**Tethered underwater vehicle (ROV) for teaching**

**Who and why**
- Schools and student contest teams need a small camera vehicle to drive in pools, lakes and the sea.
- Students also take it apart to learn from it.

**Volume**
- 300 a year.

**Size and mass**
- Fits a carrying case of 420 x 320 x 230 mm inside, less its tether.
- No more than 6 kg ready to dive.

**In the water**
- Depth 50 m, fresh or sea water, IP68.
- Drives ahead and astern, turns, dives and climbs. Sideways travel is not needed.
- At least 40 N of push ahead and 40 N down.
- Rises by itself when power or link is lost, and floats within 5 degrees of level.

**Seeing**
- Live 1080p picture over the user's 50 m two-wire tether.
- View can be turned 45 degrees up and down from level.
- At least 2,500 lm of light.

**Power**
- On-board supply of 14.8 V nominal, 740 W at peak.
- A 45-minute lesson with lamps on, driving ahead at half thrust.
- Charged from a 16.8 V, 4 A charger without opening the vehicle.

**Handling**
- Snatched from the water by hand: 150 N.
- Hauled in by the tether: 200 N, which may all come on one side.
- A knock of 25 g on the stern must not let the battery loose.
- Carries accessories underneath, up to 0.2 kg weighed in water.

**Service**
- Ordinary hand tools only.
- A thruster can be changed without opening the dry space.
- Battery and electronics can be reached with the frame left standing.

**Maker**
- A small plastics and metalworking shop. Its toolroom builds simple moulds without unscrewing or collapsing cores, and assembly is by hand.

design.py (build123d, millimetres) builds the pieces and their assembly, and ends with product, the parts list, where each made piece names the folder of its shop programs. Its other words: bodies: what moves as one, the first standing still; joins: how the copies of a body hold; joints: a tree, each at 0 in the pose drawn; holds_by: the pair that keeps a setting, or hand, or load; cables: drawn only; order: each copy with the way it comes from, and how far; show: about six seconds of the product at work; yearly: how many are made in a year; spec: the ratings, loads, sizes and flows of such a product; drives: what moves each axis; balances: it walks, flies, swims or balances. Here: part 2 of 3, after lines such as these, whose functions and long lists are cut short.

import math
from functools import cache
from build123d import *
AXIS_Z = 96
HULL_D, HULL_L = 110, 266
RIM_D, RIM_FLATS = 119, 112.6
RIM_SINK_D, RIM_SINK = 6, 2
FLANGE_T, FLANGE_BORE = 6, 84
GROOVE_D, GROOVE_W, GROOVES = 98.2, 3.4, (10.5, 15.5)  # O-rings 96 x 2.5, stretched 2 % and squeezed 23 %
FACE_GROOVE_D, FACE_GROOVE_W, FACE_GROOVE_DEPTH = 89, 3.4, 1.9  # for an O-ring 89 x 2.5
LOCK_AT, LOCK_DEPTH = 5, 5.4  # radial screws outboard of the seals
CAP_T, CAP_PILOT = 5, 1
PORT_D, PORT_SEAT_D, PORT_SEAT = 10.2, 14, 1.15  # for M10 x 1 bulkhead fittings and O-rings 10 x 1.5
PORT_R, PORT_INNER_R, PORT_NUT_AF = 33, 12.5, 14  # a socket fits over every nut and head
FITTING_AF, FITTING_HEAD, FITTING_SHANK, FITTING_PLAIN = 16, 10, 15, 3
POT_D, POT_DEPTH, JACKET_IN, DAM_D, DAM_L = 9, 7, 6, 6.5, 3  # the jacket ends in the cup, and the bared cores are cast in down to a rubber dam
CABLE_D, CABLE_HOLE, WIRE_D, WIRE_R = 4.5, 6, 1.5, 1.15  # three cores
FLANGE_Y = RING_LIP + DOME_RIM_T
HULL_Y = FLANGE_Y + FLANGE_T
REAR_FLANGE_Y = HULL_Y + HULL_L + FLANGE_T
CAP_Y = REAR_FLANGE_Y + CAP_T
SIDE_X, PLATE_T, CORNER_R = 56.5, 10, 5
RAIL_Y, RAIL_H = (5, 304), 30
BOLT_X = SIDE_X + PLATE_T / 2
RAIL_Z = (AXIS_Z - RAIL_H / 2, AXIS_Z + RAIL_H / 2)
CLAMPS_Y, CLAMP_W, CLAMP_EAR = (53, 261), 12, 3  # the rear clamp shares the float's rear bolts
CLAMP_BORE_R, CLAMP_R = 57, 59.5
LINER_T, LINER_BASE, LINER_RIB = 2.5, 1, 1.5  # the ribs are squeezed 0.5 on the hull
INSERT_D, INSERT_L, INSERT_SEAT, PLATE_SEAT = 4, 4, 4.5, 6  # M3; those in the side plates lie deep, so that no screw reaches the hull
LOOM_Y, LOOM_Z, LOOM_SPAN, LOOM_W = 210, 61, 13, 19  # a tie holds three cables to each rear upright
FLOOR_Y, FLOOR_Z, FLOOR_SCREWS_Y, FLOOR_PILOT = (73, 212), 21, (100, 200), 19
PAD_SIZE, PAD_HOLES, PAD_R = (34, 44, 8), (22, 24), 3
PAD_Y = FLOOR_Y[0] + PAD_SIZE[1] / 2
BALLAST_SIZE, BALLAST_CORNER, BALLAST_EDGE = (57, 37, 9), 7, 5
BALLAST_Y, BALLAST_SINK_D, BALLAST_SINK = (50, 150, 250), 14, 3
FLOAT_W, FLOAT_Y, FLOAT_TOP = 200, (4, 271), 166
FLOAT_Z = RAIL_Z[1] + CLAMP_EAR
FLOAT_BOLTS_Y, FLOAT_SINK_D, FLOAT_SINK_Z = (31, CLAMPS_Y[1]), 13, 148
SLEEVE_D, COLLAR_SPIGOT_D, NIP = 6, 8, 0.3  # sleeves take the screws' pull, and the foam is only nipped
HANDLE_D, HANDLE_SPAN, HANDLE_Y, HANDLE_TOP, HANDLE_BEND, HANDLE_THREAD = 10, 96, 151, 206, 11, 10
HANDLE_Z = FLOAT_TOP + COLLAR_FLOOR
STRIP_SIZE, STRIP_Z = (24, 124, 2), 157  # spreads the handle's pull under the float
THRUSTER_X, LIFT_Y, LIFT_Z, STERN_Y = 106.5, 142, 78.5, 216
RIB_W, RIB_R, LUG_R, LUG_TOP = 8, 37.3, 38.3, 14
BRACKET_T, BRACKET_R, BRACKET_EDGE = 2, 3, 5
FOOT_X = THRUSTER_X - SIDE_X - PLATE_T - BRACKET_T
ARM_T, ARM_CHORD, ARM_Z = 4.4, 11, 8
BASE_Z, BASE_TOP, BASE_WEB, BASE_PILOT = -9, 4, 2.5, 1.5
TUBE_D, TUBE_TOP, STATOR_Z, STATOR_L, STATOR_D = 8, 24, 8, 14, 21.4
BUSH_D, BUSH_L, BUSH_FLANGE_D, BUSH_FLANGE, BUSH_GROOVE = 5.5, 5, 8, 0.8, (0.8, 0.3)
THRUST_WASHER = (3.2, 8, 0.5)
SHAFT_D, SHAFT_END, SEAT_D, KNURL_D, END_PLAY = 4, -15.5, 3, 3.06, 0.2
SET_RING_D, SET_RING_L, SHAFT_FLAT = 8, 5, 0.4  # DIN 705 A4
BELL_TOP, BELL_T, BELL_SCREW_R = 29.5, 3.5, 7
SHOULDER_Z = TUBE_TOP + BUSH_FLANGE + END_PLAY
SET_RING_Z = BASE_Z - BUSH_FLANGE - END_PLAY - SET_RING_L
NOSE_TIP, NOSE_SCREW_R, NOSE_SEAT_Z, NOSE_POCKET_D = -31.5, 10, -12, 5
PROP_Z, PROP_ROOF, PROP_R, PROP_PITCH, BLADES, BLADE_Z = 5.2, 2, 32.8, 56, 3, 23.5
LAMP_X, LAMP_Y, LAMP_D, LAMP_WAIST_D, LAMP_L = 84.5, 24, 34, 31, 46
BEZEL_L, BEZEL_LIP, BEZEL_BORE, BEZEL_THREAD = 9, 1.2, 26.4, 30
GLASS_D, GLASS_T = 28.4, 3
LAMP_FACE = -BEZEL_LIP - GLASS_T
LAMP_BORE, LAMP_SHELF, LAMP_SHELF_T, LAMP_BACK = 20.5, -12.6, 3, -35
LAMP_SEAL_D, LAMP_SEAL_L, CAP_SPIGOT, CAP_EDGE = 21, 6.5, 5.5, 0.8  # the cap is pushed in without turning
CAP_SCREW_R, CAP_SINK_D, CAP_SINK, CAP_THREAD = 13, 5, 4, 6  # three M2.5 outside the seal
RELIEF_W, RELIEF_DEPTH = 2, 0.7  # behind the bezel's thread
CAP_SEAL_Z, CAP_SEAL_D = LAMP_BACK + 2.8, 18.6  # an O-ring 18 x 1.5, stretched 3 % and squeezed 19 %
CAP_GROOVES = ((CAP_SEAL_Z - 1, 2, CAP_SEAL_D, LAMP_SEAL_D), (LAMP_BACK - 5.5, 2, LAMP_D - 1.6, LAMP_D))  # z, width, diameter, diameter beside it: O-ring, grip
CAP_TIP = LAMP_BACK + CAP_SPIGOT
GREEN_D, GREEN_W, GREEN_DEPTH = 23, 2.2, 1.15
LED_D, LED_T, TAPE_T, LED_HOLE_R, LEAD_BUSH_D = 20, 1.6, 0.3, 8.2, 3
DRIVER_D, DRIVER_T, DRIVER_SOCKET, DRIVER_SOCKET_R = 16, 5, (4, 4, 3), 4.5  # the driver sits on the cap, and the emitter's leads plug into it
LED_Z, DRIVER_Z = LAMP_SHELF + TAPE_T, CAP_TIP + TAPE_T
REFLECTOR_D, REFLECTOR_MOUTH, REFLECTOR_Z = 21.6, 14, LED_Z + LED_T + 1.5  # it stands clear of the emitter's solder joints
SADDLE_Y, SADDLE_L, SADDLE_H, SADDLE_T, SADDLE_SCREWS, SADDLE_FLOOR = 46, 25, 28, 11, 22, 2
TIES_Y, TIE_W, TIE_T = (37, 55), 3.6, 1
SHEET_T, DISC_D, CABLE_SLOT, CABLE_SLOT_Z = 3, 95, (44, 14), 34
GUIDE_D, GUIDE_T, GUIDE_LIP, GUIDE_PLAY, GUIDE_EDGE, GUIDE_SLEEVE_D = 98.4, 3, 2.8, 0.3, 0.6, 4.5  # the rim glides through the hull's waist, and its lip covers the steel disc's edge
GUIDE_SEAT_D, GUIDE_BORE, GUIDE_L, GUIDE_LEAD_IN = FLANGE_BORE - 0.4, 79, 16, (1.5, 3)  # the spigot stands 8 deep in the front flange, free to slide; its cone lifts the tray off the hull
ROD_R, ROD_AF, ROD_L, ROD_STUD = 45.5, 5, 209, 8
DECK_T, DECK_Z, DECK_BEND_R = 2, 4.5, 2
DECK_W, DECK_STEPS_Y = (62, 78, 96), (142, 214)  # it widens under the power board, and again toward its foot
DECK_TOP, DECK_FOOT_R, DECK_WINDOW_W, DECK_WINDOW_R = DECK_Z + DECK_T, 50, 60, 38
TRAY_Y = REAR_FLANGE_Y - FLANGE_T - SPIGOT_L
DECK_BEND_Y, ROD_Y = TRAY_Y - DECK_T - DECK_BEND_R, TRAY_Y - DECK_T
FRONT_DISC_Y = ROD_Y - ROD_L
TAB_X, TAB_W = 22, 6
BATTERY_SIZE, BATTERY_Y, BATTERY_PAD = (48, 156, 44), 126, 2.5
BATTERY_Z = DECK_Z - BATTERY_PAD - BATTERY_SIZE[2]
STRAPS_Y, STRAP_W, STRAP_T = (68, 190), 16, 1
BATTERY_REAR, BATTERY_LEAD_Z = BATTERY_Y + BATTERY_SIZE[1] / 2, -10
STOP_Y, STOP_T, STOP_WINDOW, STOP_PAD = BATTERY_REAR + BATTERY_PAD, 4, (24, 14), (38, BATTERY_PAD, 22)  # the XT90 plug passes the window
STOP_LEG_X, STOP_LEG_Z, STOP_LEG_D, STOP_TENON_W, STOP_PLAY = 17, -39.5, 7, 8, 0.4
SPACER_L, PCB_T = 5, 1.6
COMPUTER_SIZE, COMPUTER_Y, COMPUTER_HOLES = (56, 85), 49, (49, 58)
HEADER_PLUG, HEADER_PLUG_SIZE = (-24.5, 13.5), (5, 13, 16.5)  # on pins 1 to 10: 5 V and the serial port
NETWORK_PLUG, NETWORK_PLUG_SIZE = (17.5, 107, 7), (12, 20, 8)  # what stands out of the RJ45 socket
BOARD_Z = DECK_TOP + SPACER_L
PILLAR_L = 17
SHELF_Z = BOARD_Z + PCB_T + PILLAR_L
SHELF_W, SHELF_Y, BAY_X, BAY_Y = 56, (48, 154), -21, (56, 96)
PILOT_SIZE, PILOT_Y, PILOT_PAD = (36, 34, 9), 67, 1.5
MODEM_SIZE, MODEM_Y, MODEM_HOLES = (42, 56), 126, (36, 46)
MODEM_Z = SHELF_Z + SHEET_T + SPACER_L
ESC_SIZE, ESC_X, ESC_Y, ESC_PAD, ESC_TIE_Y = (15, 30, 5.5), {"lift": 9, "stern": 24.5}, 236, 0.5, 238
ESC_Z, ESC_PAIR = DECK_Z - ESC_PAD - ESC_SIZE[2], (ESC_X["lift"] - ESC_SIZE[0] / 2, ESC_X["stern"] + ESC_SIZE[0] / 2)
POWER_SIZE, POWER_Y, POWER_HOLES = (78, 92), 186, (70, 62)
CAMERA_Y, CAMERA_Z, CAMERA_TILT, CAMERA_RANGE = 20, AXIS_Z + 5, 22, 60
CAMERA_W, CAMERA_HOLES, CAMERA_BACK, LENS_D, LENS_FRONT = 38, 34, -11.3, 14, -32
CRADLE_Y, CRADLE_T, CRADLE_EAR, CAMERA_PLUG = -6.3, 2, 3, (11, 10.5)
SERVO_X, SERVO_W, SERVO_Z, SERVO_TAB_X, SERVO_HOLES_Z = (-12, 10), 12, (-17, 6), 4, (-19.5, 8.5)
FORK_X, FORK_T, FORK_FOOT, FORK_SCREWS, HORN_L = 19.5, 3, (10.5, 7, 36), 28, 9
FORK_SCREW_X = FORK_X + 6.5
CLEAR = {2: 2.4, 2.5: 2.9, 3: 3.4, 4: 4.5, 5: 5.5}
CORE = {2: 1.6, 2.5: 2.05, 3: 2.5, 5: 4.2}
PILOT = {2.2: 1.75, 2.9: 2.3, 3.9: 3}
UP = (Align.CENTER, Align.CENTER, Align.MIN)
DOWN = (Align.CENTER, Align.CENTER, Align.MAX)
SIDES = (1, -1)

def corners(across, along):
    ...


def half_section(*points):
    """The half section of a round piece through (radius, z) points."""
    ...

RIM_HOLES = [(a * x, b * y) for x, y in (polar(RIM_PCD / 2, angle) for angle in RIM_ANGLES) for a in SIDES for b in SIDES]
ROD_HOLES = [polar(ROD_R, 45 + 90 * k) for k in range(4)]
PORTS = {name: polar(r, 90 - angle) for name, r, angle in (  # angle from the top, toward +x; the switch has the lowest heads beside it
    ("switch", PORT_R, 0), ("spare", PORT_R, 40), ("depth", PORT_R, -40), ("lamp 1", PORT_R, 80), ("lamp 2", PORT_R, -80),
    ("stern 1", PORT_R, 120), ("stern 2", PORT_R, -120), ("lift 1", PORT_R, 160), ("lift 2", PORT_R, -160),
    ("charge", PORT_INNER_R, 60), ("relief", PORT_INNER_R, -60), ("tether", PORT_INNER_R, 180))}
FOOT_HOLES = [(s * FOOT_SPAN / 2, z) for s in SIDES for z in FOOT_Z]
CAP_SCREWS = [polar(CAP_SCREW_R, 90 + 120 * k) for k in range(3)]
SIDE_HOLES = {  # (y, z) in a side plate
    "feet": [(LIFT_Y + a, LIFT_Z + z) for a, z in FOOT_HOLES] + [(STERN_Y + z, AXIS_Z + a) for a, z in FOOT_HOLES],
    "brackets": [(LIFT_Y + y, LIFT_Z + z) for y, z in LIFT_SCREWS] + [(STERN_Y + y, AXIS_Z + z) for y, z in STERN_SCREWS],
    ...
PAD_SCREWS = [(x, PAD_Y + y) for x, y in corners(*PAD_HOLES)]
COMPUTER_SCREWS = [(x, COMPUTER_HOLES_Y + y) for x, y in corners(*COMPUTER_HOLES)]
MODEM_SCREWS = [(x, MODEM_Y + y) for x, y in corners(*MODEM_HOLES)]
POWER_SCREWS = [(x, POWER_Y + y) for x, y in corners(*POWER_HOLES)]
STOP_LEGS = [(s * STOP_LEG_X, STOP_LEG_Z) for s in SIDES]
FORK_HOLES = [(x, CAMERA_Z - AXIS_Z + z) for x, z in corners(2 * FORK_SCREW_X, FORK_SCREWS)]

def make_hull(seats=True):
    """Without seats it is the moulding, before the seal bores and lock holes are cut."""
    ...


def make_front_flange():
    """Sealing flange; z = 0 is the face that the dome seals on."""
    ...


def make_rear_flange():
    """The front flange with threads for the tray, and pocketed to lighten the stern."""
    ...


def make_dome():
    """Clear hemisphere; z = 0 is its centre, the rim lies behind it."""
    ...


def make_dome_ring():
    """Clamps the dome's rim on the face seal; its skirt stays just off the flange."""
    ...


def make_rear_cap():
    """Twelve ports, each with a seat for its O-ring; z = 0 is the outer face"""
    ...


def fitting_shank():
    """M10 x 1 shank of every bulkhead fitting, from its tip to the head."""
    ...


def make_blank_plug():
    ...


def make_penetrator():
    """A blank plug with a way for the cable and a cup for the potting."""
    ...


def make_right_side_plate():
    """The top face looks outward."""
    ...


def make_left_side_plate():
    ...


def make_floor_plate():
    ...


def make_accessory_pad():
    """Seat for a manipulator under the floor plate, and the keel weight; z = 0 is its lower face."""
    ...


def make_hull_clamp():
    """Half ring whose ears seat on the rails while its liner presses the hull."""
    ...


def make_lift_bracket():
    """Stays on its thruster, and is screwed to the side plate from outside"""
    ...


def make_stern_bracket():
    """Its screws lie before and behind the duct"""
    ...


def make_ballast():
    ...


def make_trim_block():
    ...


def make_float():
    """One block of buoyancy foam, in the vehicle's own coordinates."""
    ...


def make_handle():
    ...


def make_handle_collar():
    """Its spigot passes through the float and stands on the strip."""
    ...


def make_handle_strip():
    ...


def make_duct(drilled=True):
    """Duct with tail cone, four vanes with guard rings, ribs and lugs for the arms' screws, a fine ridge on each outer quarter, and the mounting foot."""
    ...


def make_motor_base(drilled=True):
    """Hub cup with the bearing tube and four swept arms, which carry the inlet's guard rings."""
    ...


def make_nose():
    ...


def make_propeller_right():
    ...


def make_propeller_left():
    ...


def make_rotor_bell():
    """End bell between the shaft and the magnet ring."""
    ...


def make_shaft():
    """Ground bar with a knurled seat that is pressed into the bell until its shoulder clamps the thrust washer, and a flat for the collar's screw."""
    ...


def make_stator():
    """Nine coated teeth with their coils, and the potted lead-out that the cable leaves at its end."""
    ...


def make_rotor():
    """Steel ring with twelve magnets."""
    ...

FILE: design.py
def make_bush():
    """Flanged plastic bearing, with grooves that lead water over its thrust face; z = 0 is the back of its flange."""
    bore, seat = SHAFT_D / 2 + 0.03, BUSH_D / 2 + 0.02
    with BuildPart() as bush:
        revolve(half_section((bore, -BUSH_L + 0.2), (seat - 0.2, -BUSH_L + 0.2), (seat, -BUSH_L + 0.6), (seat, 0), (BUSH_FLANGE_D / 2, 0), (BUSH_FLANGE_D / 2, BUSH_FLANGE), (bore, BUSH_FLANGE)), Axis.Z)
        with BuildSketch(Plane.XY.offset(BUSH_FLANGE)):
            with PolarLocations(BUSH_FLANGE_D / 2, 3):
                Rectangle(BUSH_FLANGE_D / 2 + 1, BUSH_GROOVE[0])
        extrude(amount=-BUSH_GROOVE[1], mode=Mode.SUBTRACT)
    return bush.part


def make_set_ring():
    with BuildPart() as ring:
        Cylinder(SET_RING_D / 2, SET_RING_L, align=UP)
        Cylinder(SHAFT_D / 2 + 0.01, SET_RING_L, align=UP, mode=Mode.SUBTRACT)
        with Locations((0, 0, SET_RING_L / 2)):
            Cylinder(1.25, SET_RING_D, rotation=(0, 90, 0), align=UP, mode=Mode.SUBTRACT)
    return ring.part


# ================================================================ Lamp
def make_lamp_body():
    """The emitter sits on the shelf, which leads its heat to the water; its leads lie coiled in the room behind."""
    r, nose, bore, floor = LAMP_WAIST_D / 2, BEZEL_THREAD / 2, LAMP_BORE / 2, LAMP_SHELF - LAMP_SHELF_T
    seal, relief = LAMP_BACK + LAMP_SEAL_L, -BEZEL_L - 1
    with BuildPart() as body:
        revolve(half_section((REFLECTOR_D / 2, LAMP_FACE), (nose - 0.7, LAMP_FACE), (nose, LAMP_FACE - 0.7), (nose, relief + RELIEF_W), (nose - RELIEF_DEPTH, relief + RELIEF_W), (nose - RELIEF_DEPTH, relief), (r, relief), (r, LAMP_BACK),
                             (LAMP_SEAL_D / 2 + 0.4, LAMP_BACK), (LAMP_SEAL_D / 2, LAMP_BACK + 1), (LAMP_SEAL_D / 2, seal), (bore, seal),
                             (bore, floor), (0, floor), (0, LAMP_SHELF), (LED_D / 2 + 0.1, LAMP_SHELF), (LED_D / 2 + 0.1, REFLECTOR_Z), (REFLECTOR_D / 2, REFLECTOR_Z)), Axis.Z)
        with BuildSketch(Plane.XY.offset(LAMP_FACE)):
            Circle(GREEN_D / 2 + GREEN_W)
            Circle(GREEN_D / 2, mode=Mode.SUBTRACT)
        extrude(amount=-GREEN_DEPTH, mode=Mode.SUBTRACT)
        with Locations((0, LED_HOLE_R, LAMP_SHELF)):
            Cylinder(LEAD_BUSH_D / 2, LAMP_SHELF_T, align=DOWN, mode=Mode.SUBTRACT)
        with Locations(*[(x, y, LAMP_BACK) for x, y in CAP_SCREWS]):
            Cylinder(1.25, CAP_THREAD, align=UP, mode=Mode.SUBTRACT)
            Cylinder(CORE[2.5] / 2, CAP_THREAD + 1.5, align=UP, mode=Mode.SUBTRACT)
    return body.part


def make_bezel():
    """Screws on M30 x 1 and presses the glass on the green O-ring."""
    r, core = LAMP_D / 2, BEZEL_THREAD / 2 - 0.5
    with BuildPart() as bezel:
        revolve(half_section((BEZEL_BORE / 2, -BEZEL_LIP), (BEZEL_BORE / 2, -0.5), (BEZEL_BORE / 2 + 0.5, 0), (r - 0.8, 0), (r, -0.8), (r, -BEZEL_L + 0.5), (r - 0.5, -BEZEL_L),
                             (BEZEL_THREAD / 2, -BEZEL_L), (BEZEL_THREAD / 2, LAMP_FACE + 0.6), (core, LAMP_FACE + 0.6), (core, -BEZEL_LIP)), Axis.Z)
    return bezel.part


def make_reflector():
    """Pressed down on a shoulder of the body, and shut in by the glass."""
    r, low, high = REFLECTOR_D / 2 + 0.02, REFLECTOR_Z, LAMP_FACE - 0.2
    with BuildPart() as reflector:
        revolve(half_section((REFLECTOR_MOUTH / 2, low), (r - 0.3, low), (r, low + 0.8), (r, high), (r - 0.6, high)), Axis.Z)
    return reflector.part


def lamp_cap_profile():
    """Outside of the cap from the spigot's end to the rim, without the grooves."""
    r, plug = LAMP_D / 2, LAMP_SEAL_D / 2 - 0.05
    return [(plug - 0.4, CAP_TIP), (plug, CAP_TIP - 0.4), (plug, LAMP_BACK), (r - 0.5, LAMP_BACK), (r, LAMP_BACK - 0.5)]


def make_lamp_cap():
    """Pushed into the body on a radial O-ring and held by three screws; the cable is potted in its cup, and its inner face carries and cools the driver."""
    r = LAMP_D / 2
    with BuildPart() as cap:
        revolve(half_section((CABLE_HOLE / 2, CAP_TIP), *lamp_cap_profile(), (r, -LAMP_L + CAP_EDGE), (r - CAP_EDGE, -LAMP_L),
                             (POT_D / 2, -LAMP_L), (POT_D / 2, -LAMP_L + POT_DEPTH), (CABLE_HOLE / 2, -LAMP_L + POT_DEPTH)), Axis.Z)
        for z, width, d, outer in CAP_GROOVES:
            revolve(half_section((d / 2, z), (outer / 2 + 0.5, z), (outer / 2 + 0.5, z + width), (d / 2, z + width)), Axis.Z, mode=Mode.SUBTRACT)
        with Locations(*[Pos(x, y, -LAMP_L) * Rot(180, 0, 0) for x, y in CAP_SCREWS]):
            CounterBoreHole(CLEAR[2.5] / 2, CAP_SINK_D / 2, CAP_SINK)
    return cap.part


def tie_loop(clear):
    """Section inside a lamp's cable tie, about the lamp's axis; the rail lies toward -x."""
    back = SIDE_X + PLATE_T + TIE_T + 0.2 - LAMP_X
    with BuildSketch() as loop:
        with BuildLine():
            CenterArc((0, 0), LAMP_WAIST_D / 2 + clear, -90, 180)
            FilletPolyline((0, LAMP_WAIST_D / 2 + clear), (back - clear, SADDLE_H / 2 - 1.5 + clear), (back - clear, -SADDLE_H / 2 + 1.5 - clear), (0, -LAMP_WAIST_D / 2 - clear), radius=2 + clear)
        make_face()
    return loop.sketch


def make_lamp_saddle():
    """Bracket between rail and lamp, with a groove round it for each tie."""
    back = SIDE_X + PLATE_T - LAMP_X
    with BuildPart() as saddle:
        with Locations((back, 0, 0)):
            Box(SADDLE_T, SADDLE_H, SADDLE_L, align=(Align.MIN, Align.CENTER, Align.CENTER))
        Cylinder(LAMP_WAIST_D / 2, SADDLE_L, mode=Mode.SUBTRACT)
        for y in TIES_Y:
            with BuildSketch(Plane.XY.offset(SADDLE_Y - y)):
                Circle(LAMP_D)
                add(tie_loop(0), mode=Mode.SUBTRACT)
            extrude(amount=TIE_W / 2 + 0.3, both=True, mode=Mode.SUBTRACT)
        with Locations(*[Pos(back, s * SADDLE_SCREWS / 2, 0) * Rot(0, 90, 0) for s in SIDES]):
            Cylinder(CLEAR[3] / 2, SADDLE_T, align=UP, mode=Mode.SUBTRACT)
        with BuildSketch(Plane.YZ.offset(back + SADDLE_FLOOR)):  # room for the screws' heads
            with GridLocations(SADDLE_SCREWS + 6, 0, 2, 1):
                SlotCenterToCenter(6, 6.4)
        extrude(amount=SADDLE_T, mode=Mode.SUBTRACT)
    return saddle.part


def make_lamp_tie():
    with BuildPart() as tie:
        extrude(tie_loop(TIE_T), TIE_W / 2, both=True)
        with PolarLocations(LAMP_WAIST_D / 2 + 2.2, 1, -18):
            Box(4, 5, 5.6)
        extrude(tie_loop(0), TIE_W, both=True, mode=Mode.SUBTRACT)
    return tie.part


def make_led_board(thickness=LED_T):
    """The emitter's board; thinner, the thermal tape under it."""
    with BuildPart() as board:
        Cylinder(LED_D / 2, thickness, align=UP)
        with Locations((0, LED_HOLE_R)):
            Hole(1.2)
    return board.part


def make_lamp_driver():
    """The cable's cores are soldered through its middle; the socket takes the emitter's plug."""
    with BuildPart() as driver:
        Cylinder(DRIVER_D / 2, DRIVER_T, align=UP)
        with Locations((0, DRIVER_SOCKET_R, DRIVER_T)):
            Box(*DRIVER_SOCKET, align=UP)
    return driver.part


def make_led():
    with BuildPart() as led:
        Box(8, 8, 1, align=UP)
        with Locations((0, 0, 0.6)):
            Sphere(3.7, 0, 90, align=UP)
    return led.part


# ================================================================ Tray
def front_disc_outline():
    with BuildSketch() as disc:
        Circle(DISC_D / 2)
        with PolarLocations(ROD_R + CLEAR[3] / 2, 4, 45):
            SlotCenterToCenter(CLEAR[3], CLEAR[3], mode=Mode.SUBTRACT)
        with Locations(*[(s * TAB_X, DECK_Z + DECK_T / 2) for s in SIDES]):
            Rectangle(TAB_W + 0.3, DECK_T + 0.3, mode=Mode.SUBTRACT)
        with Locations((0, CABLE_SLOT_Z)):
            SlotOverall(*CABLE_SLOT, mode=Mode.SUBTRACT)
    return disc.sketch


def deck_outline():
    """The flat of the deck as far as its bend. Its tabs stand in the front disc; slots take the straps, the ties and the battery stop's tenons."""
    (narrow, middle, wide), (first, second), window = (w / 2 for w in DECK_W), DECK_STEPS_Y, DECK_WINDOW_W / 2
    half = [(narrow, FRONT_DISC_Y + 0.2), (narrow, first), (middle, first + middle - narrow), (middle, second), (wide, second + wide - middle), (wide, DECK_BEND_Y),
            (window, DECK_BEND_Y), (window, DECK_BEND_Y - DECK_T)]
    with BuildSketch() as deck:
        Polygon(*half, *[(-x, y) for x, y in reversed(half)], align=None)
        fillet([p for p in deck.vertices() if p.Y < DECK_BEND_Y - 1], 1.5)
        with Locations(*[(s * TAB_X, FRONT_DISC_Y) for s in SIDES]):
            Rectangle(TAB_W, 2 * SHEET_T - 1)
        with Locations(*[(s * (BATTERY_SIZE[0] / 2 + 1.5), y) for s in SIDES for y in STRAPS_Y]):
            Rectangle(3, STRAP_W + 1, mode=Mode.SUBTRACT)
        with Locations((0, ESC_TIE_Y), *[(s * (ESC_PAIR[1] + 1.5), ESC_TIE_Y) for s in SIDES]):
            Rectangle(3, TIE_W + 1, mode=Mode.SUBTRACT)
        with Locations(*[(x, STOP_Y + STOP_T / 2) for x, _ in STOP_LEGS]):
            Rectangle(STOP_TENON_W + STOP_PLAY, STOP_T + STOP_PLAY, mode=Mode.SUBTRACT)
        with Locations(*COMPUTER_SCREWS, *POWER_SCREWS):
            Circle(CLEAR[2.5] / 2, mode=Mode.SUBTRACT)
    return deck.sketch


def deck_foot_outline():
    """The half ring that the lower rods clamp on the rear flange, as (x, height above the hull's axis)."""
    with BuildSketch() as window:
        Circle(DECK_WINDOW_R)
        Rectangle(DECK_WINDOW_W, 2 * DECK_FOOT_R, mode=Mode.INTERSECT)
    with BuildSketch() as foot:
        Circle(DECK_FOOT_R)
        with Locations((0, DECK_Z - DECK_BEND_R)):
            Rectangle(DECK_W[2], 2 * DECK_FOOT_R, align=(Align.CENTER, Align.MAX), mode=Mode.INTERSECT)
        add(window.sketch, mode=Mode.SUBTRACT)
        with Locations(*ROD_HOLES, *STOP_LEGS):
            Circle(CLEAR[3] / 2, mode=Mode.SUBTRACT)
    return foot.sketch


def shelf_outline():
    """The bay in its edge lies over the computer's header."""
    with BuildSketch() as shelf:
        with Locations((0, sum(SHELF_Y) / 2)):
            RectangleRounded(SHELF_W, SHELF_Y[1] - SHELF_Y[0], 3)
        with Locations(*COMPUTER_SCREWS, *MODEM_SCREWS):
            Circle(CLEAR[2.5] / 2, mode=Mode.SUBTRACT)
        with Locations((BAY_X, BAY_Y[0])):
            RectangleRounded(SHELF_W, BAY_Y[1] - BAY_Y[0], 1, align=(Align.MAX, Align.MIN), mode=Mode.SUBTRACT)
    return shelf.sketch


def make_front_disc():
    """Carries the camera. It is steel: its weight offsets the rear cap's, and the vehicle swims level."""
    with BuildPart() as disc:
        extrude(front_disc_outline(), SHEET_T)
        with Locations(*FORK_HOLES):
            Hole(1.5)
    return disc.part


def guide_profile():
    """Outside of the guide from the spigot's end to the rim."""
    r, seat, (step, run) = GUIDE_D / 2, GUIDE_SEAT_D / 2, GUIDE_LEAD_IN
    return [(seat - step, GUIDE_L), (seat, GUIDE_L - run), (seat, GUIDE_T), (r - GUIDE_EDGE, GUIDE_T), (r, GUIDE_T - GUIDE_EDGE)]


def make_tray_guide():
    """Acetal rim round the front disc, with a spigot that seats the tray's front in the front flange; z = 0 lies on the disc"""
    r, lip, bore = GUIDE_D / 2, (DISC_D + GUIDE_PLAY) / 2, GUIDE_BORE / 2
    with BuildPart() as guide:
        revolve(half_section(*guide_profile(), (r, GUIDE_EDGE - GUIDE_LIP), (r - GUIDE_EDGE, -GUIDE_LIP), (lip, -GUIDE_LIP), (lip, 0), (bore + GUIDE_EDGE, 0), (bore, GUIDE_EDGE), (bore, GUIDE_L)), Axis.Z)
        with Locations(*ROD_HOLES):
            Hole(GUIDE_SLEEVE_D / 2 + 0.1)
    return guide.part


def make_battery_stop():
    """A wall behind the pack: its tenons stand in the deck, and its legs lead a knock from astern into the deck's foot; z = 0 is the hull's axis"""
    face, low = Plane.XZ.offset(-STOP_Y), STOP_LEG_Z - STOP_LEG_D / 2
    with BuildPart() as stop:
        with BuildSketch(face) as wall:
            with Locations((0, DECK_Z)):
                Rectangle(BATTERY_SIZE[0], DECK_Z - low + 0.5, align=(Align.CENTER, Align.MAX))
            fillet(wall.vertices().group_by(Axis.Y)[0], STOP_LEG_D / 2)
            with Locations(*[(x, DECK_Z + DECK_T / 2) for x, _ in STOP_LEGS]):
                Rectangle(STOP_TENON_W, DECK_T)
            with Locations((0, BATTERY_LEAD_Z)):
                RectangleRounded(*STOP_WINDOW, 2, mode=Mode.SUBTRACT)
        extrude(amount=-STOP_T)
        with Locations(*[Pos(x, ROD_Y, z) * Rot(-90, 0, 0) for x, z in STOP_LEGS]):
            Cylinder(STOP_LEG_D / 2, ROD_Y - STOP_Y, align=DOWN)
            Cylinder(PILOT[2.9] / 2, 9, align=DOWN, mode=Mode.SUBTRACT)
    return stop.part


def make_deck():
    """Carries battery and boards. Its foot, laid in thermal paste, leads the speed controllers' heat into the rear flange and so to the water."""
    leg = (DECK_W[2] - DECK_WINDOW_W) / 2
    with BuildPart() as deck:
        extrude(deck_outline(), DECK_T)
        with BuildSketch(Plane.XZ.offset(-DECK_BEND_Y)):
            with GridLocations(DECK_WINDOW_W + leg, 0, 2, 1):
                Rectangle(leg, DECK_T, align=(Align.CENTER, Align.MIN))
        revolve(axis=Axis((0, DECK_BEND_Y, -DECK_BEND_R), (-1, 0, 0)), revolution_arc=90)
        extrude(Plane((0, TRAY_Y, -DECK_Z), (1, 0, 0), (0, -1, 0)) * deck_foot_outline(), DECK_T)
    return deck.part


def make_shelf():
    with BuildPart() as shelf:
        extrude(shelf_outline(), SHEET_T)
    return shelf.part


def make_tray_rod():
    """Hexagon standoff: an M3 stud at z = 0, tapped M3 at the other end."""
    with BuildPart() as rod:
        with BuildSketch():
            RegularPolygon(ROD_AF / 2, 6, major_radius=False)
        extrude(amount=ROD_L)
        revolve(half_section((0, -ROD_STUD), (1.1, -ROD_STUD), (1.5, -ROD_STUD + 0.4), (1.5, 0), (0, 0)), Axis.Z)
        with Locations((0, 0, ROD_L)):
            Cylinder(1.5, 8, align=DOWN, mode=Mode.SUBTRACT)
            Cylinder(CORE[3] / 2, 9.5, align=DOWN, mode=Mode.SUBTRACT)
    return rod.part


def make_power_board():
    with BuildPart() as board:
        with BuildSketch():
            RectangleRounded(*POWER_SIZE, 2)
            with Locations(*corners(*POWER_HOLES)):
                Circle(1.35, mode=Mode.SUBTRACT)
        extrude(amount=PCB_T)
    return board.part


# ================================================================ Camera tilt
def make_cradle():
    """Carries the camera in front and the servo behind; the ear takes the pivot pin."""
    half, front = CAMERA_W / 2, CRADLE_Y - CRADLE_T
    with BuildPart() as cradle:
        with BuildSketch(Plane.XZ.offset(-CRADLE_Y)):
            RectangleRounded(CAMERA_W, CAMERA_W, 2)
            with Locations((SERVO_TAB_X - 3, SERVO_Z[0])):
                Rectangle(6, 10)
            with Locations(CAMERA_PLUG):
                RectangleRounded(10, 6, 1, mode=Mode.SUBTRACT)
        extrude(amount=CRADLE_T)
        with BuildSketch(Plane.XZ.offset(-front)):
            with Locations(*corners(CAMERA_HOLES, CAMERA_HOLES)):
                Circle(2)
        extrude(amount=front - CAMERA_BACK)
        with Locations(*[(SERVO_TAB_X, CRADLE_Y, z) for z in SERVO_HOLES_Z]):
            Box(6, 10, 4.6, align=(Align.MAX, Align.MIN, Align.CENTER))
        with BuildSketch(Plane.YZ.offset(-half)):
            Circle(4.5)
            with Locations((CRADLE_Y / 2, 0)):
                Rectangle(-CRADLE_Y, 9)
        extrude(amount=2 * CRADLE_EAR)
        with Locations((-half, 0, 0)):
            Cylinder(1.55, 2 * CRADLE_EAR, rotation=(0, 90, 0), align=UP, mode=Mode.SUBTRACT)
        with Locations(*[(SERVO_TAB_X, 0, z) for z in SERVO_HOLES_Z]):
            Cylinder(PILOT[2.2] / 2, 6, rotation=(0, 90, 0), align=DOWN, mode=Mode.SUBTRACT)
        with BuildSketch(Plane.XZ.offset(-CRADLE_Y)):
            with Locations(*corners(CAMERA_HOLES, CAMERA_HOLES)):
                Circle(PILOT[2.2] / 2)
        extrude(amount=CRADLE_Y - CAMERA_BACK, mode=Mode.SUBTRACT)
    return cradle.part


def make_fork():
    """One arm of the camera's fork, the same on both sides; the origin is on the tilt axis."""
    back = FRONT_DISC_Y - SHEET_T - CAMERA_Y
    wide, deep, high = FORK_FOOT
    with BuildPart() as fork:
        with BuildSketch(Plane.YZ.offset(FORK_X)):
            Circle(5)
            Polygon((0, -5), (back, -high / 2 + 6), (back, high / 2 - 6), (0, 5), align=None)
            Circle(1.65, mode=Mode.SUBTRACT)
            with Locations((HORN_L, 0)):
                Circle(CLEAR[2.5] / 2, mode=Mode.SUBTRACT)
        extrude(amount=FORK_T)
        with Locations((FORK_X, back, 0)):
            Box(wide, deep, high, align=(Align.MIN, Align.MAX, Align.CENTER))
        with Locations(*[(FORK_SCREW_X, back, s * FORK_SCREWS / 2) for s in SIDES]):
            Cylinder(CLEAR[3] / 2, deep, rotation=(90, 0, 0), align=UP, mode=Mode.SUBTRACT)
    return fork.part


def make_servo():
    with BuildPart() as servo:
        with Locations((SERVO_X[0], 0, SERVO_Z[0])):
            Box(SERVO_X[1] - SERVO_X[0], SERVO_W, SERVO_Z[1] - SERVO_Z[0], align=(Align.MIN, Align.CENTER, Align.MIN))
        with BuildSketch(Plane.YZ.offset(SERVO_TAB_X)):
            with Locations((0, sum(SERVO_Z) / 2)):
                Rectangle(SERVO_W, 32.4)
            with Locations(*[(0, z) for z in SERVO_HOLES_Z]):
                Circle(CLEAR[2] / 2, mode=Mode.SUBTRACT)
        extrude(amount=2)
        with BuildSketch(Plane.YZ.offset(SERVO_X[1])):
            Circle(5.8)
            with Locations((0, -6)):
                Circle(2.8)
        extrude(amount=4)
        with Locations((SERVO_X[1], 0, 0)):
            Cylinder(2.45, 4, rotation=(0, 90, 0), align=UP, mode=Mode.SUBTRACT)
    return servo.part


def make_servo_horn():
    """The servo's output shaft with its one-armed horn."""
    with BuildPart() as horn:
        with BuildSketch(Plane.YZ.offset(SERVO_X[1])):
            Circle(2.4)
        extrude(amount=FORK_X - SERVO_X[1])
        with BuildSketch(Plane.YZ.offset(FORK_X)):
            SlotCenterPoint((HORN_L / 2, 0), (0, 0), 7)
        extrude(amount=-3.5)
        with Locations(*[(FORK_X, y, 0) for y in (0, HORN_L)]):
            Cylinder(1.25, 3.5, rotation=(0, 90, 0), align=DOWN, mode=Mode.SUBTRACT)
    return horn.part


def make_camera():
    """Board camera, 38 mm square, with an M12 lens."""
    face = Plane.XZ.offset(-CAMERA_BACK + PCB_T)
    with BuildPart() as camera:
        with BuildSketch(Plane.XZ.offset(-CAMERA_BACK)):
            RectangleRounded(CAMERA_W, CAMERA_W, 1.5)
            with Locations(*corners(CAMERA_HOLES, CAMERA_HOLES)):
                Circle(CLEAR[2] / 2, mode=Mode.SUBTRACT)
        extrude(amount=PCB_T)
        with BuildSketch(face):
            RectangleRounded(18, 18, 2)
            with Locations((0, 11)):
                Rectangle(12, 6)
        extrude(amount=4.5)
        with BuildSketch(face):
            with Locations((2, 17)):
                Rectangle(13, 3)
            with Locations((-14, 8), (14, -7), (-14, -8)):
                Rectangle(4, 5)
        extrude(amount=2.5)
        with Locations((0, CAMERA_BACK, 0)):
            Cylinder(LENS_D / 2 + 1, 11, rotation=(90, 0, 0), align=UP)
            Cylinder(LENS_D / 2 - 1, 17, rotation=(90, 0, 0), align=UP)
        with Locations((0, LENS_FRONT, 0)):
            Cylinder(LENS_D / 2, 5, rotation=(90, 0, 0), align=DOWN)
            Cone(2.5, LENS_D / 2 - 1.2, 1.2, rotation=(90, 0, 0), align=DOWN, mode=Mode.SUBTRACT)
        with Locations((CAMERA_PLUG[0], CAMERA_BACK, CAMERA_PLUG[1])):
            Box(8, 4, 4, align=(Align.CENTER, Align.MIN, Align.CENTER))
    return camera.part


# ================================================================ Bought units
def make_block(size, radius=0):
    with BuildPart() as block:
        Box(*size, align=UP)
        if radius:
            fillet(block.edges().filter_by(Axis.Y), radius)
    return block.part


def make_band(width, height, radius, band_w, band_t):
    """A closed strap or tie round a section, about the y axis."""
    with BuildPart() as band:
        with BuildSketch(Plane.XZ):
            RectangleRounded(width + 2 * band_t, height + 2 * band_t, radius + band_t)
            RectangleRounded(width, height, radius, mode=Mode.SUBTRACT)
        extrude(amount=band_w / 2, both=True)
    return band.part


def make_strap(wide, high, radius, strap_w, strap_t):
    """A strap or tie round the deck and what hangs under it."""
    with BuildPart() as strap:
        for t, mode in ((strap_t, Mode.ADD), (0, Mode.SUBTRACT)):
            with BuildSketch(Plane.XZ) as section:
                with Locations((0, high / 2)):
                    Rectangle(wide + 2 * t, high + 2 * t)
                fillet(section.vertices().group_by(Axis.Y)[0], radius + t)
            extrude(amount=strap_w / 2, both=True, mode=mode)
    return strap.part


def make_computer():
    """Single-board computer, 85 x 56, holes 58 x 49; y = 0 is its front edge. The plugs in its header and its network socket are drawn with it"""
    wide, long = COMPUTER_SIZE
    with BuildPart() as computer:
        with BuildSketch():
            RectangleRounded(wide, long, 3, align=(Align.CENTER, Align.MIN))
            with Locations(*[(x, y - COMPUTER_Y) for x, y in COMPUTER_SCREWS]):
                Circle(1.35, mode=Mode.SUBTRACT)
        extrude(amount=PCB_T)
        for x, y, size in ((17.5, 76.5, (16, 21, 13.5)), (-1, 78.5, (13.5, 17, 15.5)), (-19, 78.5, (13.5, 17, 15.5)), (-24.5, 32.5, (5, 51, 8.5)), (0, 30, (15, 15, 6))):
            with Locations((x, y, PCB_T)):
                Box(*size, align=UP)
        with Locations((*HEADER_PLUG, PCB_T)):
            Box(*HEADER_PLUG_SIZE, align=UP)
        with Locations((NETWORK_PLUG[0], NETWORK_PLUG[1], PCB_T + NETWORK_PLUG[2])):
            Box(*NETWORK_PLUG_SIZE, align=(Align.CENTER, Align.MAX, Align.CENTER))
    return computer.part


def make_modem():
    with BuildPart() as modem:
        with BuildSketch():
            RectangleRounded(*MODEM_SIZE, 2)
            with Locations(*corners(*MODEM_HOLES)):
                Circle(1.35, mode=Mode.SUBTRACT)
        extrude(amount=PCB_T)
        for x, y, size in ((0, 0, (20, 30, 4.5)), (0, 24, (26, 8, 6)), (0, -24, (26, 8, 6))):
            with Locations((x, y, PCB_T)):
                Box(*size, align=UP)
    return modem.part


def make_fitting(head_d, head_l, hollow=0):
    """A bought bulkhead fitting on the M10 x 1 shank."""
    with BuildPart() as fitting:
        revolve(half_section((0, -FITTING_SHANK), *fitting_shank(), (head_d / 2, 0), (head_d / 2, head_l - 1), (head_d / 2 - 1, head_l), (0, head_l)), Axis.Z)
        with Locations(*[(0, s * (FITTING_AF / 2 + 2), 3) for s in SIDES]):
            Box(head_d, 4, 6, mode=Mode.SUBTRACT)
        if hollow:
            with Locations((0, 0, head_l)):
                Hole(hollow / 2, 5)
    return fitting.part


def make_switch_knob():
    with BuildPart() as knob:
        Cylinder(2.95, 5.3, align=UP)
        with BuildSketch(Plane.XY.offset(5.3)):
            Circle(8.5)
            with PolarLocations(10, 6):
                Circle(2.6, mode=Mode.SUBTRACT)
        extrude(amount=15)
    return knob.part


def make_liner():
    """Solid rubber, as foam would shrink at depth and let the hull go."""
    with BuildPart() as liner:
        with BuildSketch(Plane.XZ):
            with Locations((CLAMP_BORE_R, CLAMP_W / 2)):
                Rectangle(LINER_BASE, CLAMP_W, align=(Align.MAX, Align.CENTER))
                with GridLocations(0, CLAMP_W - 4, 1, 2):
                    Rectangle(LINER_T, LINER_RIB, align=(Align.MAX, Align.CENTER))
        revolve(axis=Axis.Z)
        with Locations((0, RAIL_H / 2 + 1, 0)):
            Box(RIM_D, CLAMP_R, CLAMP_W, align=(Align.CENTER, Align.MIN, Align.MIN), mode=Mode.INTERSECT)
    return liner.part


# ================================================================ Standard parts
@cache
def make_sleeve(bore, outside, length, align=UP):
    """Washer, spacer, insert, pin or disc."""
    with BuildPart() as sleeve:
        Cylinder(outside / 2, length, align=align)
        if bore:
            Hole(bore / 2)
    return sleeve.part


@cache
def make_potting(length):
    """Resin round the jacket's end and the bared cores, in a way of that length; z = 0 is the cup's mouth."""
    with BuildPart() as resin:
        Cylinder(POT_D / 2, POT_DEPTH, align=DOWN)
        Cylinder(CABLE_HOLE / 2, length - DAM_L, align=DOWN)
        Cylinder(CABLE_D / 2, JACKET_IN, align=DOWN, mode=Mode.SUBTRACT)
        with PolarLocations(WIRE_R, 3):
            Hole(WIRE_D / 2)
    return resin.part


@cache
def make_dam():
    """Rubber plug that parts the cores and shuts the way while the resin is poured."""
    with BuildPart() as dam:
        Cylinder(DAM_D / 2, DAM_L, align=UP)
        with PolarLocations(WIRE_R, 3):
            Hole(WIRE_D / 2)
    return dam.part


@cache
def make_o_ring(bore, cord):
    with BuildPart() as ring:
        Torus((bore + cord) / 2, cord / 2)
    return ring.part

@cache
def make_screw(standard, d, length):
    head_d, head_h, key = {("ISO4762", 2.5): (4.5, 2.5, 2), ("ISO4762", 3): (5.5, 3, 2.5), ("ISO4762", 4): (7, 4, 3), ("ISO7380", 3): (5.7, 1.65, 2), ("ISO7380", 4): (7.6, 2.2, 2.5), ("ISO7380", 5): (9.5, 2.75, 3),
                           ("ISO7045", 2): (4, 1.6, 0), ("ISO7045", 2.5): (5, 2.1, 0), ("TAPPING", 2.2): (4.2, 1.8, 0), ("TAPPING", 2.9): (5.5, 2.4, 0), ("TAPPING", 3.9): (7.4, 3.2, 0),
                           ("ISO7050", 2.2): (4.2, 0, 0)}[standard, d]
    r, head = d / 2, head_d / 2
    tip = [(0.1 * d, -length), (r, -length + 0.8 * d)] if standard in ("TAPPING", "ISO7050") else [(0.38 * d, -length), (r, -length + 0.12 * d)]
    crown = {"ISO4762": [(r, 0), (head, 0), (head, 0.9 * head_h), (0.9 * head, head_h)],
             "ISO7380": [(r, 0), (head, 0), (head, 0.15 * head_h), (0.8 * head, 0.6 * head_h), (0.45 * head, head_h)],
             "ISO7050": [(r, r - head), (head, 0)]}.get(standard, [(r, 0), (head, 0), (head, 0.5 * head_h), (0.62 * head, head_h)])
    with BuildPart() as screw:
        revolve(half_section((0, -length), *tip, *crown, (0, head_h)), Axis.Z)
        with BuildSketch(Plane.XY.offset(head_h)):
            if key:
                RegularPolygon(key / 2, 6, major_radius=False)
            else:
                Rectangle(0.55 * head_d, 0.2 * d)
                Rectangle(0.2 * d, 0.55 * head_d)
        extrude(amount=-max(0.55 * head_h, 0.7), mode=Mode.SUBTRACT)
    return screw.part


@cache
def make_set_screw():
    with BuildPart() as screw:
        revolve(half_section((0, -3), (0.95, -3), (1.25, -2.7), (1.25, 0), (0, 0)), Axis.Z)
        with BuildSketch():
            RegularPolygon(0.65, 6, major_radius=False)
        extrude(amount=-1.2, mode=Mode.SUBTRACT)
    return screw.part


@cache
def make_nut(d, flats, height, insert=0):
    """Hexagon nut or pillar; insert is the height of a locking nut's collar."""
    with BuildPart() as nut:
        with BuildSketch():
            RegularPolygon(flats / 2, 6, major_radius=False)
        extrude(amount=height)
        if insert:
            with Locations((0, 0, height)):
                Cone(0.47 * flats, 0.4 * flats, insert, align=UP)
        Hole(d / 2)
    return nut.part


# ================================================================ Places
FORWARD, AFT, OVER = Rot(90, 0, 0), Rot(-90, 0, 0), Rot(180, 0, 0)


def on_axis(y, x=0, z=0):
    return Pos(x, y, AXIS_Z + z)


def outward(s):
    return Rot(0, 90 * s, 0)


def at(place, *point):
    return [round(v, 2) for v in (place * Pos(*point)).position]


def way(place, *direction):
    return [round(v, 3) for v in (place * Pos(*direction)).position - place.position]


FLANGES = [on_axis(FLANGE_Y) * FORWARD, on_axis(REAR_FLANGE_Y) * AFT]
RING, CAP = on_axis(0) * FORWARD, on_axis(CAP_Y) * AFT
PORT = {name: on_axis(CAP_Y, x, z) * AFT for name, (x, z) in PORTS.items()}
POTTED = ["lift 1", "lift 2", "stern 1", "stern 2", "lamp 1", "lamp 2", "tether"]
CLAMPS = [on_axis(y + CLAMP_W / 2) * FORWARD * Rot(0, 0, turn) for y in CLAMPS_Y for turn in (0, 180)]
DUCTS = [Pos(s * THRUSTER_X, LIFT_Y, LIFT_Z) * Rot(0, 0, 90 - 90 * s) for s in SIDES] + [on_axis(STERN_Y, s * THRUSTER_X) * AFT * Rot(0, 0, 90 - 90 * s) for s in SIDES]
MOTORS = [duct * Rot(0, 0, turn) for duct, turn in zip(DUCTS, (0, 0, -90, 90))]  # the stern motors' cables leave downward
THRUSTERS = ["lift thruster right", "lift thruster left", "stern thruster right", "stern thruster left"]
LAMPS = [on_axis(LAMP_Y, s * LAMP_X) * FORWARD for s in SIDES]
POTS = [(PORT[name] * Pos(0, 0, FITTING_HEAD), FITTING_HEAD + FITTING_SHANK) for name in POTTED]  # the mouth of each cup, and the length of its way
LAMP_POTS = [(place * Pos(0, 0, -LAMP_L) * OVER, LAMP_L + CAP_TIP) for place in LAMPS]
BRACKETS = [Pos(s * (SIDE_X + PLATE_T + BRACKET_T / 2) - BRACKET_T / 2, y, z) * Rot(0, 0, 90) * FORWARD for y, z in ((LIFT_Y, LIFT_Z), (STERN_Y, AXIS_Z)) for s in SIDES]
FORK = Pos(0, CAMERA_Y, CAMERA_Z)
CAMERA = FORK * Rot(CAMERA_TILT, 0, 0)
ESCS = [on_axis(ESC_Y, s * x, ESC_Z) for x in ESC_X.values() for s in SIDES]
TETHER_PLUG = Pos(89, 320, 50.5) * Rot(0, 130, 0)

if __name__ == "__main__":
    hull, clamp, liner, ballast, trim_block = make_hull(), make_hull_clamp(), make_liner(), make_ballast(), make_trim_block()
    duct, base, nose, stator, rotor, bell, shaft = make_duct(), make_motor_base(), make_nose(), make_stator(), make_rotor(), make_rotor_bell(), make_shaft()
    right_prop, left_prop, bush, set_ring = make_propeller_right(), make_propeller_left(), make_bush(), make_set_ring()
    lamp_body, bezel, reflector, lamp_cap, saddle, lamp_tie = make_lamp_body(), make_bezel(), make_reflector(), make_lamp_cap(), make_lamp_saddle(), make_lamp_tie()
    led_board, led, penetrator, collar, rod, fork = make_led_board(), make_led(), make_penetrator(), make_handle_collar(), make_tray_rod(), make_fork()
    lift_bracket, stern_bracket, insert = make_lift_bracket(), make_stern_bracket(), make_sleeve(3, INSERT_D, INSERT_L, DOWN)
    strap = make_strap(BATTERY_SIZE[0], DECK_TOP - BATTERY_Z, 4, STRAP_W, STRAP_T)
    esc, esc_pad, esc_tie = make_block(ESC_SIZE, 1), make_block((*ESC_SIZE[:2], ESC_PAD)), make_strap(ESC_PAIR[1] - ESC_PAIR[0], DECK_TOP - ESC_Z, 1, TIE_W, TIE_T)
    loom_tie = make_band(LOOM_W, LOOM_SPAN - 2.7, 2, TIE_W, TIE_T)
    lock_nut, washer, tape, lamp_driver = make_nut(4, 7, 3.2, 1.8), make_sleeve(4.3, 9, 0.8), make_led_board(TAPE_T), make_lamp_driver()
    assembly = Compound(children=[
        on_axis(HULL_Y + HULL_L / 2) * FORWARD * hull,  # Hull-1
        FLANGES[0] * make_front_flange(),  # Front flange-1
        FLANGES[1] * make_rear_flange(),  # Rear flange-1
        *[place * Pos(0, 0, -FLANGE_T - z - GROOVE_W / 2) * make_o_ring(GROOVE_D, 2.5) for place in FLANGES for z in GROOVES],  # Hull O-ring
        *[place * Pos(0, 0, 1.25 - FACE_GROOVE_DEPTH) * make_o_ring(FACE_GROOVE_D, 2.5) for place in FLANGES],  # Face O-ring
        *[place * Pos(0, s * HULL_D / 2, -FLANGE_T - LOCK_AT) * Rot(-90 * s, 0, 0) * make_screw("ISO7380", 3, 8) for place in FLANGES for s in SIDES],  # Lock screw
        RING * make_dome(),  # Dome-1
        RING * make_dome_ring(),  # Dome ring-1
        CAP * make_rear_cap(),  # Rear cap-1
        *[place * Pos(x, y) * make_screw("ISO4762", 3, 10) for place in (RING * Pos(0, 0, -RIM_SINK), CAP) for x, y in RIM_HOLES],  # Rim screw
        *[PORT[name] * penetrator for name in POTTED],  # Penetrator
        *[place * make_potting(length) for place, length in POTS],  # Potting
        *[place * Pos(0, 0, -length) * make_dam() for place, length in POTS + LAMP_POTS],  # Potting dam
        PORT["spare"] * make_blank_plug(),  # Blank plug-1
        PORT["relief"] * make_fitting(18, 16, 4),  # Relief valve-1
        PORT["depth"] * make_fitting(18, 9, 3),  # Depth sensor-1
        PORT["charge"] * make_fitting(18, 16),  # Charging socket-1
        PORT["switch"] * make_fitting(18, 7, 6),  # Switch-1
        PORT["switch"] * Pos(0, 0, 2) * make_switch_knob(),  # Switch knob-1
        *[place * Pos(0, 0, 0.75 - PORT_SEAT) * make_o_ring(10, 1.5) for place in PORT.values()],  # Port O-ring
        *[place * Pos(0, 0, -CAP_T - CAP_PILOT) * OVER * make_nut(10, PORT_NUT_AF, 5) for place in PORT.values()],  # Port nut
        Pos(SIDE_X) * Rot(0, 0, 90) * FORWARD * make_right_side_plate(),  # Right side plate-1
        Pos(-SIDE_X) * Rot(0, 0, -90) * FORWARD * make_left_side_plate(),  # Left side plate-1
        *[Pos(s * (SIDE_X + PLATE_SEAT - INSERT_L), y, z) * outward(-s) * insert for s in SIDES for y, z in SIDE_HOLES["brackets"]],  # Plate insert
        *[Pos(s * BOLT_X, LOOM_Y, LOOM_Z) * loom_tie for s in SIDES],  # Loom tie
        *[place * clamp for place in CLAMPS],  # Hull clamp
        *[place * liner for place in CLAMPS],  # Clamp liner
        *[Pos(s * BOLT_X, CLAMPS_Y[0], FLOAT_Z) * make_screw("ISO4762", 4, 45) for s in SIDES],  # Clamp bolt
        *[Pos(s * BOLT_X, y, RAIL_Z[0] - CLAMP_EAR) * OVER * Rot(0, 0, 30) * lock_nut for s in SIDES for y in CLAMPS_Y],  # Clamp nut
        Pos(0, 0, FLOOR_Z - PLATE_T / 2) * make_floor_plate(),  # Floor plate-1
        *[Pos(s * (SIDE_X + PLATE_T), y, z) * outward(s) * make_screw("TAPPING", 3.9, 25) for s in SIDES for y, z in SIDE_HOLES["floor"]],  # Floor screw
        Pos(0, PAD_Y, FLOOR_Z - PLATE_T / 2 - PAD_SIZE[2]) * OVER * make_accessory_pad(),  # Accessory pad-1
        *[Pos(x, y, FLOOR_Z - PLATE_T / 2 - PAD_SIZE[2] + 3.2) * OVER * make_screw("ISO4762", 3, 20) for x, y in PAD_SCREWS],  # Pad screw
        *[Pos(x, y, FLOOR_Z + PLATE_T / 2) * make_nut(3, 5.5, 2.4, 1.6) for x, y in PAD_SCREWS],  # Pad nut
        *[Pos(s * (SIDE_X + PLATE_T), y, z) * outward(s) * Rot(0, 0, 90) * ballast for s in SIDES for y, z in SIDE_HOLES["ballast"][:2]],  # Ballast
        *[Pos(s * (SIDE_X + PLATE_T), BALLAST_Y[2], FLOOR_Z) * outward(s) * Rot(0, 0, 90) * trim_block for s in SIDES],  # Trim block
        *[Pos(s * (SIDE_X + PLATE_T + BALLAST_SIZE[2] - BALLAST_SINK), y, z) * outward(s) * make_screw("ISO7380", 4, 25) for s in SIDES for y, z in SIDE_HOLES["ballast"]],  # Ballast screw
        *[Pos(s * SIDE_X, y, z) * outward(-s) * washer for s in SIDES for y, z in SIDE_HOLES["ballast"]],  # Ballast washer
        *[Pos(s * (SIDE_X - 0.8), y, z) * outward(-s) * lock_nut for s in SIDES for y, z in SIDE_HOLES["ballast"]],  # Ballast nut
        make_float(),  # Float-1
        *[Pos(s * BOLT_X, FLOAT_BOLTS_Y[0], RAIL_Z[1]) * make_sleeve(4.2, 8, CLAMP_EAR) for s in SIDES],  # Float spacer
        *[Pos(s * BOLT_X, y, FLOAT_Z) * make_sleeve(4.3, SLEEVE_D, FLOAT_SINK_Z - FLOAT_Z) for s in SIDES for y in FLOAT_BOLTS_Y],  # Float sleeve
        *[Pos(s * BOLT_X, y, FLOAT_SINK_Z) * make_sleeve(4.3, 12, 1) for s in SIDES for y in FLOAT_BOLTS_Y],  # Wide washer
        *[Pos(s * BOLT_X, FLOAT_BOLTS_Y[0], RAIL_Z[0] - 0.8) * washer for s in SIDES],  # Float washer
        *[Pos(s * BOLT_X, y, FLOAT_SINK_Z + 1) * make_screw("ISO4762", 4, 80) for s in SIDES for y in FLOAT_BOLTS_Y],  # Float bolt
        *[Pos(s * BOLT_X, FLOAT_BOLTS_Y[0], RAIL_Z[0] - 0.8) * OVER * Rot(0, 0, 30) * lock_nut for s in SIDES],  # Float nut
        Pos(0, HANDLE_Y, HANDLE_Z) * make_handle(),  # Handle-1
        *[Pos(0, HANDLE_Y + s * HANDLE_SPAN / 2, FLOAT_TOP) * collar for s in SIDES],  # Handle collar
        Pos(0, HANDLE_Y, STRIP_Z - STRIP_SIZE[2]) * make_handle_strip(),  # Handle strip-1
        *[Pos(0, HANDLE_Y + s * HANDLE_SPAN / 2, STRIP_Z - STRIP_SIZE[2]) * OVER * make_screw("ISO7380", 5, 22) for s in SIDES],  # Handle screw, nylon patch
        *[place * duct for place in DUCTS],  # Duct
        *[place * Pos(-FOOT_X, a, z) * outward(-1) * insert for place in DUCTS for a, z in FOOT_HOLES],  # Foot insert
        *[place * lift_bracket for place in BRACKETS[:2]],  # Lift bracket
        *[place * stern_bracket for place in BRACKETS[2:]],  # Stern bracket
        *[place * Pos(-FOOT_X - BRACKET_T, a, z) * outward(-1) * make_screw("ISO7380", 3, 6) for place in DUCTS for a, z in FOOT_HOLES],  # Foot screw, nylon patch
        *[Pos(s * (SIDE_X + PLATE_T + BRACKET_T), y, z) * outward(s) * make_screw("ISO7380", 3, 10) for s in SIDES for y, z in SIDE_HOLES["brackets"]],  # Bracket screw, nylon patch
        *[place * Rot(0, 0, 90 * k) * Pos(LUG_R - 0.1, 0, ARM_Z) * outward(1) * make_screw("ISO7050", 2.2, 9.5) for place in DUCTS for k in range(4)],  # Arm screw
        *[place * base for place in MOTORS],  # Motor base
        *[place * end * bush for place in MOTORS for end in (Pos(0, 0, TUBE_TOP), Pos(0, 0, BASE_Z) * OVER)],  # Shaft bearing
        *[place * stator for place in MOTORS],  # Stator
        *[place * rotor for place in MOTORS],  # Rotor
        *[place * bell for place in MOTORS],  # Rotor bell
        *[place * shaft for place in MOTORS],  # Shaft
        *[place * Pos(0, 0, SHOULDER_Z) * make_sleeve(*THRUST_WASHER) for place in MOTORS],  # Thrust washer
        *[place * Pos(0, 0, SET_RING_Z) * set_ring for place in MOTORS],  # Shaft collar
        *[place * Pos(SHAFT_D / 2 - SHAFT_FLAT + 3, 0, SET_RING_Z + SET_RING_L / 2) * outward(1) * make_set_screw() for place in MOTORS],  # Set screw, nylon patch
        *[place * right_prop for place in MOTORS[0::2]],  # Right-hand propeller
        *[place * left_prop for place in MOTORS[1::2]],  # Left-hand propeller
        *[place * Pos(s * BELL_SCREW_R, 0, BELL_TOP + PROP_ROOF) * make_screw("ISO7045", 2, 5) for place in MOTORS for s in SIDES],  # Propeller screw, nylon patch
        *[place * nose for place in MOTORS],  # Nose cone
        *[place * Pos(0, s * NOSE_SCREW_R, NOSE_SEAT_Z - 0.5) * OVER * make_screw("TAPPING", 2.2, 9.5) for place in MOTORS for s in SIDES],  # Nose screw
        *[place * lamp_body for place in LAMPS],  # Lamp body
        *[place * Pos(0, LED_HOLE_R, LAMP_SHELF) * make_sleeve(2.2, LEAD_BUSH_D, LAMP_SHELF_T, DOWN) for place in LAMPS],  # Lead bush
        *[place * Pos(0, 0, LAMP_SHELF) * tape for place in LAMPS],  # Thermal tape
        *[place * Pos(0, 0, LED_Z) * led_board for place in LAMPS],  # LED board
        *[place * Pos(0, 0, LED_Z + LED_T) * Rot(0, 0, 15) * led for place in LAMPS],  # LED
        *[place * reflector for place in LAMPS],  # Reflector
        *[place * Pos(0, 0, LAMP_FACE + 0.75 - GREEN_DEPTH) * make_o_ring(GREEN_D, 1.5) for place in LAMPS],  # Window O-ring
        *[place * Pos(0, 0, LAMP_FACE) * make_sleeve(0, GLASS_D, GLASS_T) for place in LAMPS],  # Lamp window
        *[place * bezel for place in LAMPS],  # Bezel
        *[place * Pos(0, 0, CAP_TIP) * make_sleeve(DAM_D + 0.5, DRIVER_D, TAPE_T) for place in LAMPS],  # Driver tape
        *[place * Pos(0, 0, DRIVER_Z) * lamp_driver for place in LAMPS],  # Lamp driver
        *[place * lamp_cap for place in LAMPS],  # Lamp cap
        *[place * make_potting(length) for place, length in LAMP_POTS],  # Lamp potting
        *[place * Pos(0, 0, CAP_SEAL_Z) * make_o_ring(CAP_SEAL_D, 1.5) for place in LAMPS],  # Lamp O-ring
        *[place * Pos(x, y, CAP_SINK - LAMP_L) * OVER * make_screw("ISO4762", 2.5, 12) for place in LAMPS for x, y in CAP_SCREWS],  # Lamp screw, nylon patch
        *[on_axis(SADDLE_Y, s * LAMP_X) * FORWARD * Rot(0, 90 - 90 * s, 0) * saddle for s in SIDES],  # Lamp saddle
        *[Pos(s * (SIDE_X + PLATE_T + SADDLE_FLOOR), y, z) * outward(s) * make_screw("TAPPING", 2.9, 9.5) for s in SIDES for y, z in SIDE_HOLES["saddle"]],  # Saddle screw
        *[on_axis(y, s * LAMP_X) * FORWARD * Rot(0, 90 - 90 * s, 0) * lamp_tie for s in SIDES for y in TIES_Y],  # Lamp tie
        *[on_axis(TRAY_Y, x, z) * FORWARD * make_sleeve(3.2, 6, DECK_T) for x, z in ROD_HOLES if z > 0],  # Rod spacer
        *[on_axis(ROD_Y, x, z) * FORWARD * rod for x, z in ROD_HOLES],  # Tray rod
        on_axis(0, 0, DECK_Z) * make_deck(),  # Deck-1
        on_axis(FRONT_DISC_Y) * FORWARD * make_front_disc(),  # Front disc-1
        on_axis(FRONT_DISC_Y - SHEET_T) * FORWARD * make_tray_guide(),  # Tray guide-1
        *[on_axis(FRONT_DISC_Y - SHEET_T, x, z) * FORWARD * make_sleeve(3.2, GUIDE_SLEEVE_D, GUIDE_T) for x, z in ROD_HOLES],  # Guide sleeve
        *[on_axis(FRONT_DISC_Y - SHEET_T - GUIDE_T, x, z) * FORWARD * make_screw("ISO4762", 3, 12) for x, z in ROD_HOLES],  # Rod screw
        on_axis(BATTERY_Y, 0, BATTERY_Z) * make_block(BATTERY_SIZE, 4),  # Battery-1
        on_axis(BATTERY_Y, 0, DECK_Z - BATTERY_PAD) * make_block((38, 150, BATTERY_PAD)),  # Battery pad-1
        on_axis(FRONT_DISC_Y + BATTERY_PAD / 2, 0, BATTERY_Z + 4) * make_block((38, BATTERY_PAD, 36)),  # Battery buffer-1
        on_axis(0) * make_battery_stop(),  # Battery stop-1
        on_axis(STOP_Y - BATTERY_PAD / 2, 0, BATTERY_Z + 2) * make_block(STOP_PAD),  # Stop pad-1
        *[on_axis(TRAY_Y, x, z) * AFT * make_screw("TAPPING", 2.9, 9.5) for x, z in STOP_LEGS],  # Stop screw
        *[on_axis(y, 0, BATTERY_Z) * strap for y in STRAPS_Y],  # Battery strap
        *[on_axis(y, x, DECK_TOP) * make_nut(2.5, 4.5, SPACER_L) for x, y in COMPUTER_SCREWS + POWER_SCREWS],  # Spacer
        *[on_axis(y, x, SHELF_Z + SHEET_T) * make_nut(2.5, 4.5, SPACER_L) for x, y in MODEM_SCREWS],  # Spacer
        *[on_axis(y, x, DECK_Z) * OVER * make_screw("ISO7045", 2.5, 12) for x, y in COMPUTER_SCREWS + POWER_SCREWS],  # Board screw
        on_axis(COMPUTER_Y, 0, BOARD_Z) * make_computer(),  # Computer-1
        *[on_axis(y, x, BOARD_Z + PCB_T) * make_nut(2.5, 4.5, PILLAR_L) for x, y in COMPUTER_SCREWS],  # Pillar
        on_axis(0, 0, SHELF_Z) * make_shelf(),  # Shelf-1
        *[on_axis(y, x, SHELF_Z + SHEET_T) * make_screw("ISO7045", 2.5, 8) for x, y in COMPUTER_SCREWS],  # Shelf screw
        *[on_axis(y, x, SHELF_Z) * OVER * make_screw("ISO7045", 2.5, 12) for x, y in MODEM_SCREWS],  # Board screw
        on_axis(PILOT_Y, 0, SHELF_Z + SHEET_T) * make_block((30, 30, PILOT_PAD)),  # Damping pad-1
        on_axis(PILOT_Y, 0, SHELF_Z + SHEET_T + PILOT_PAD) * make_block(PILOT_SIZE, 1.5),  # Flight controller-1
        on_axis(MODEM_Y, 0, MODEM_Z) * make_modem(),  # Tether board-1
        on_axis(POWER_Y, 0, BOARD_Z) * make_power_board(),  # Power board-1
        *[on_axis(y, x, BOARD_Z + PCB_T) * make_nut(2.5, 5, 2) for x, y in POWER_SCREWS],  # Board nut
        *[on_axis(y, x, MODEM_Z + PCB_T) * make_nut(2.5, 5, 2) for x, y in MODEM_SCREWS],  # Board nut
        *[place * esc for place in ESCS],  # Speed controller
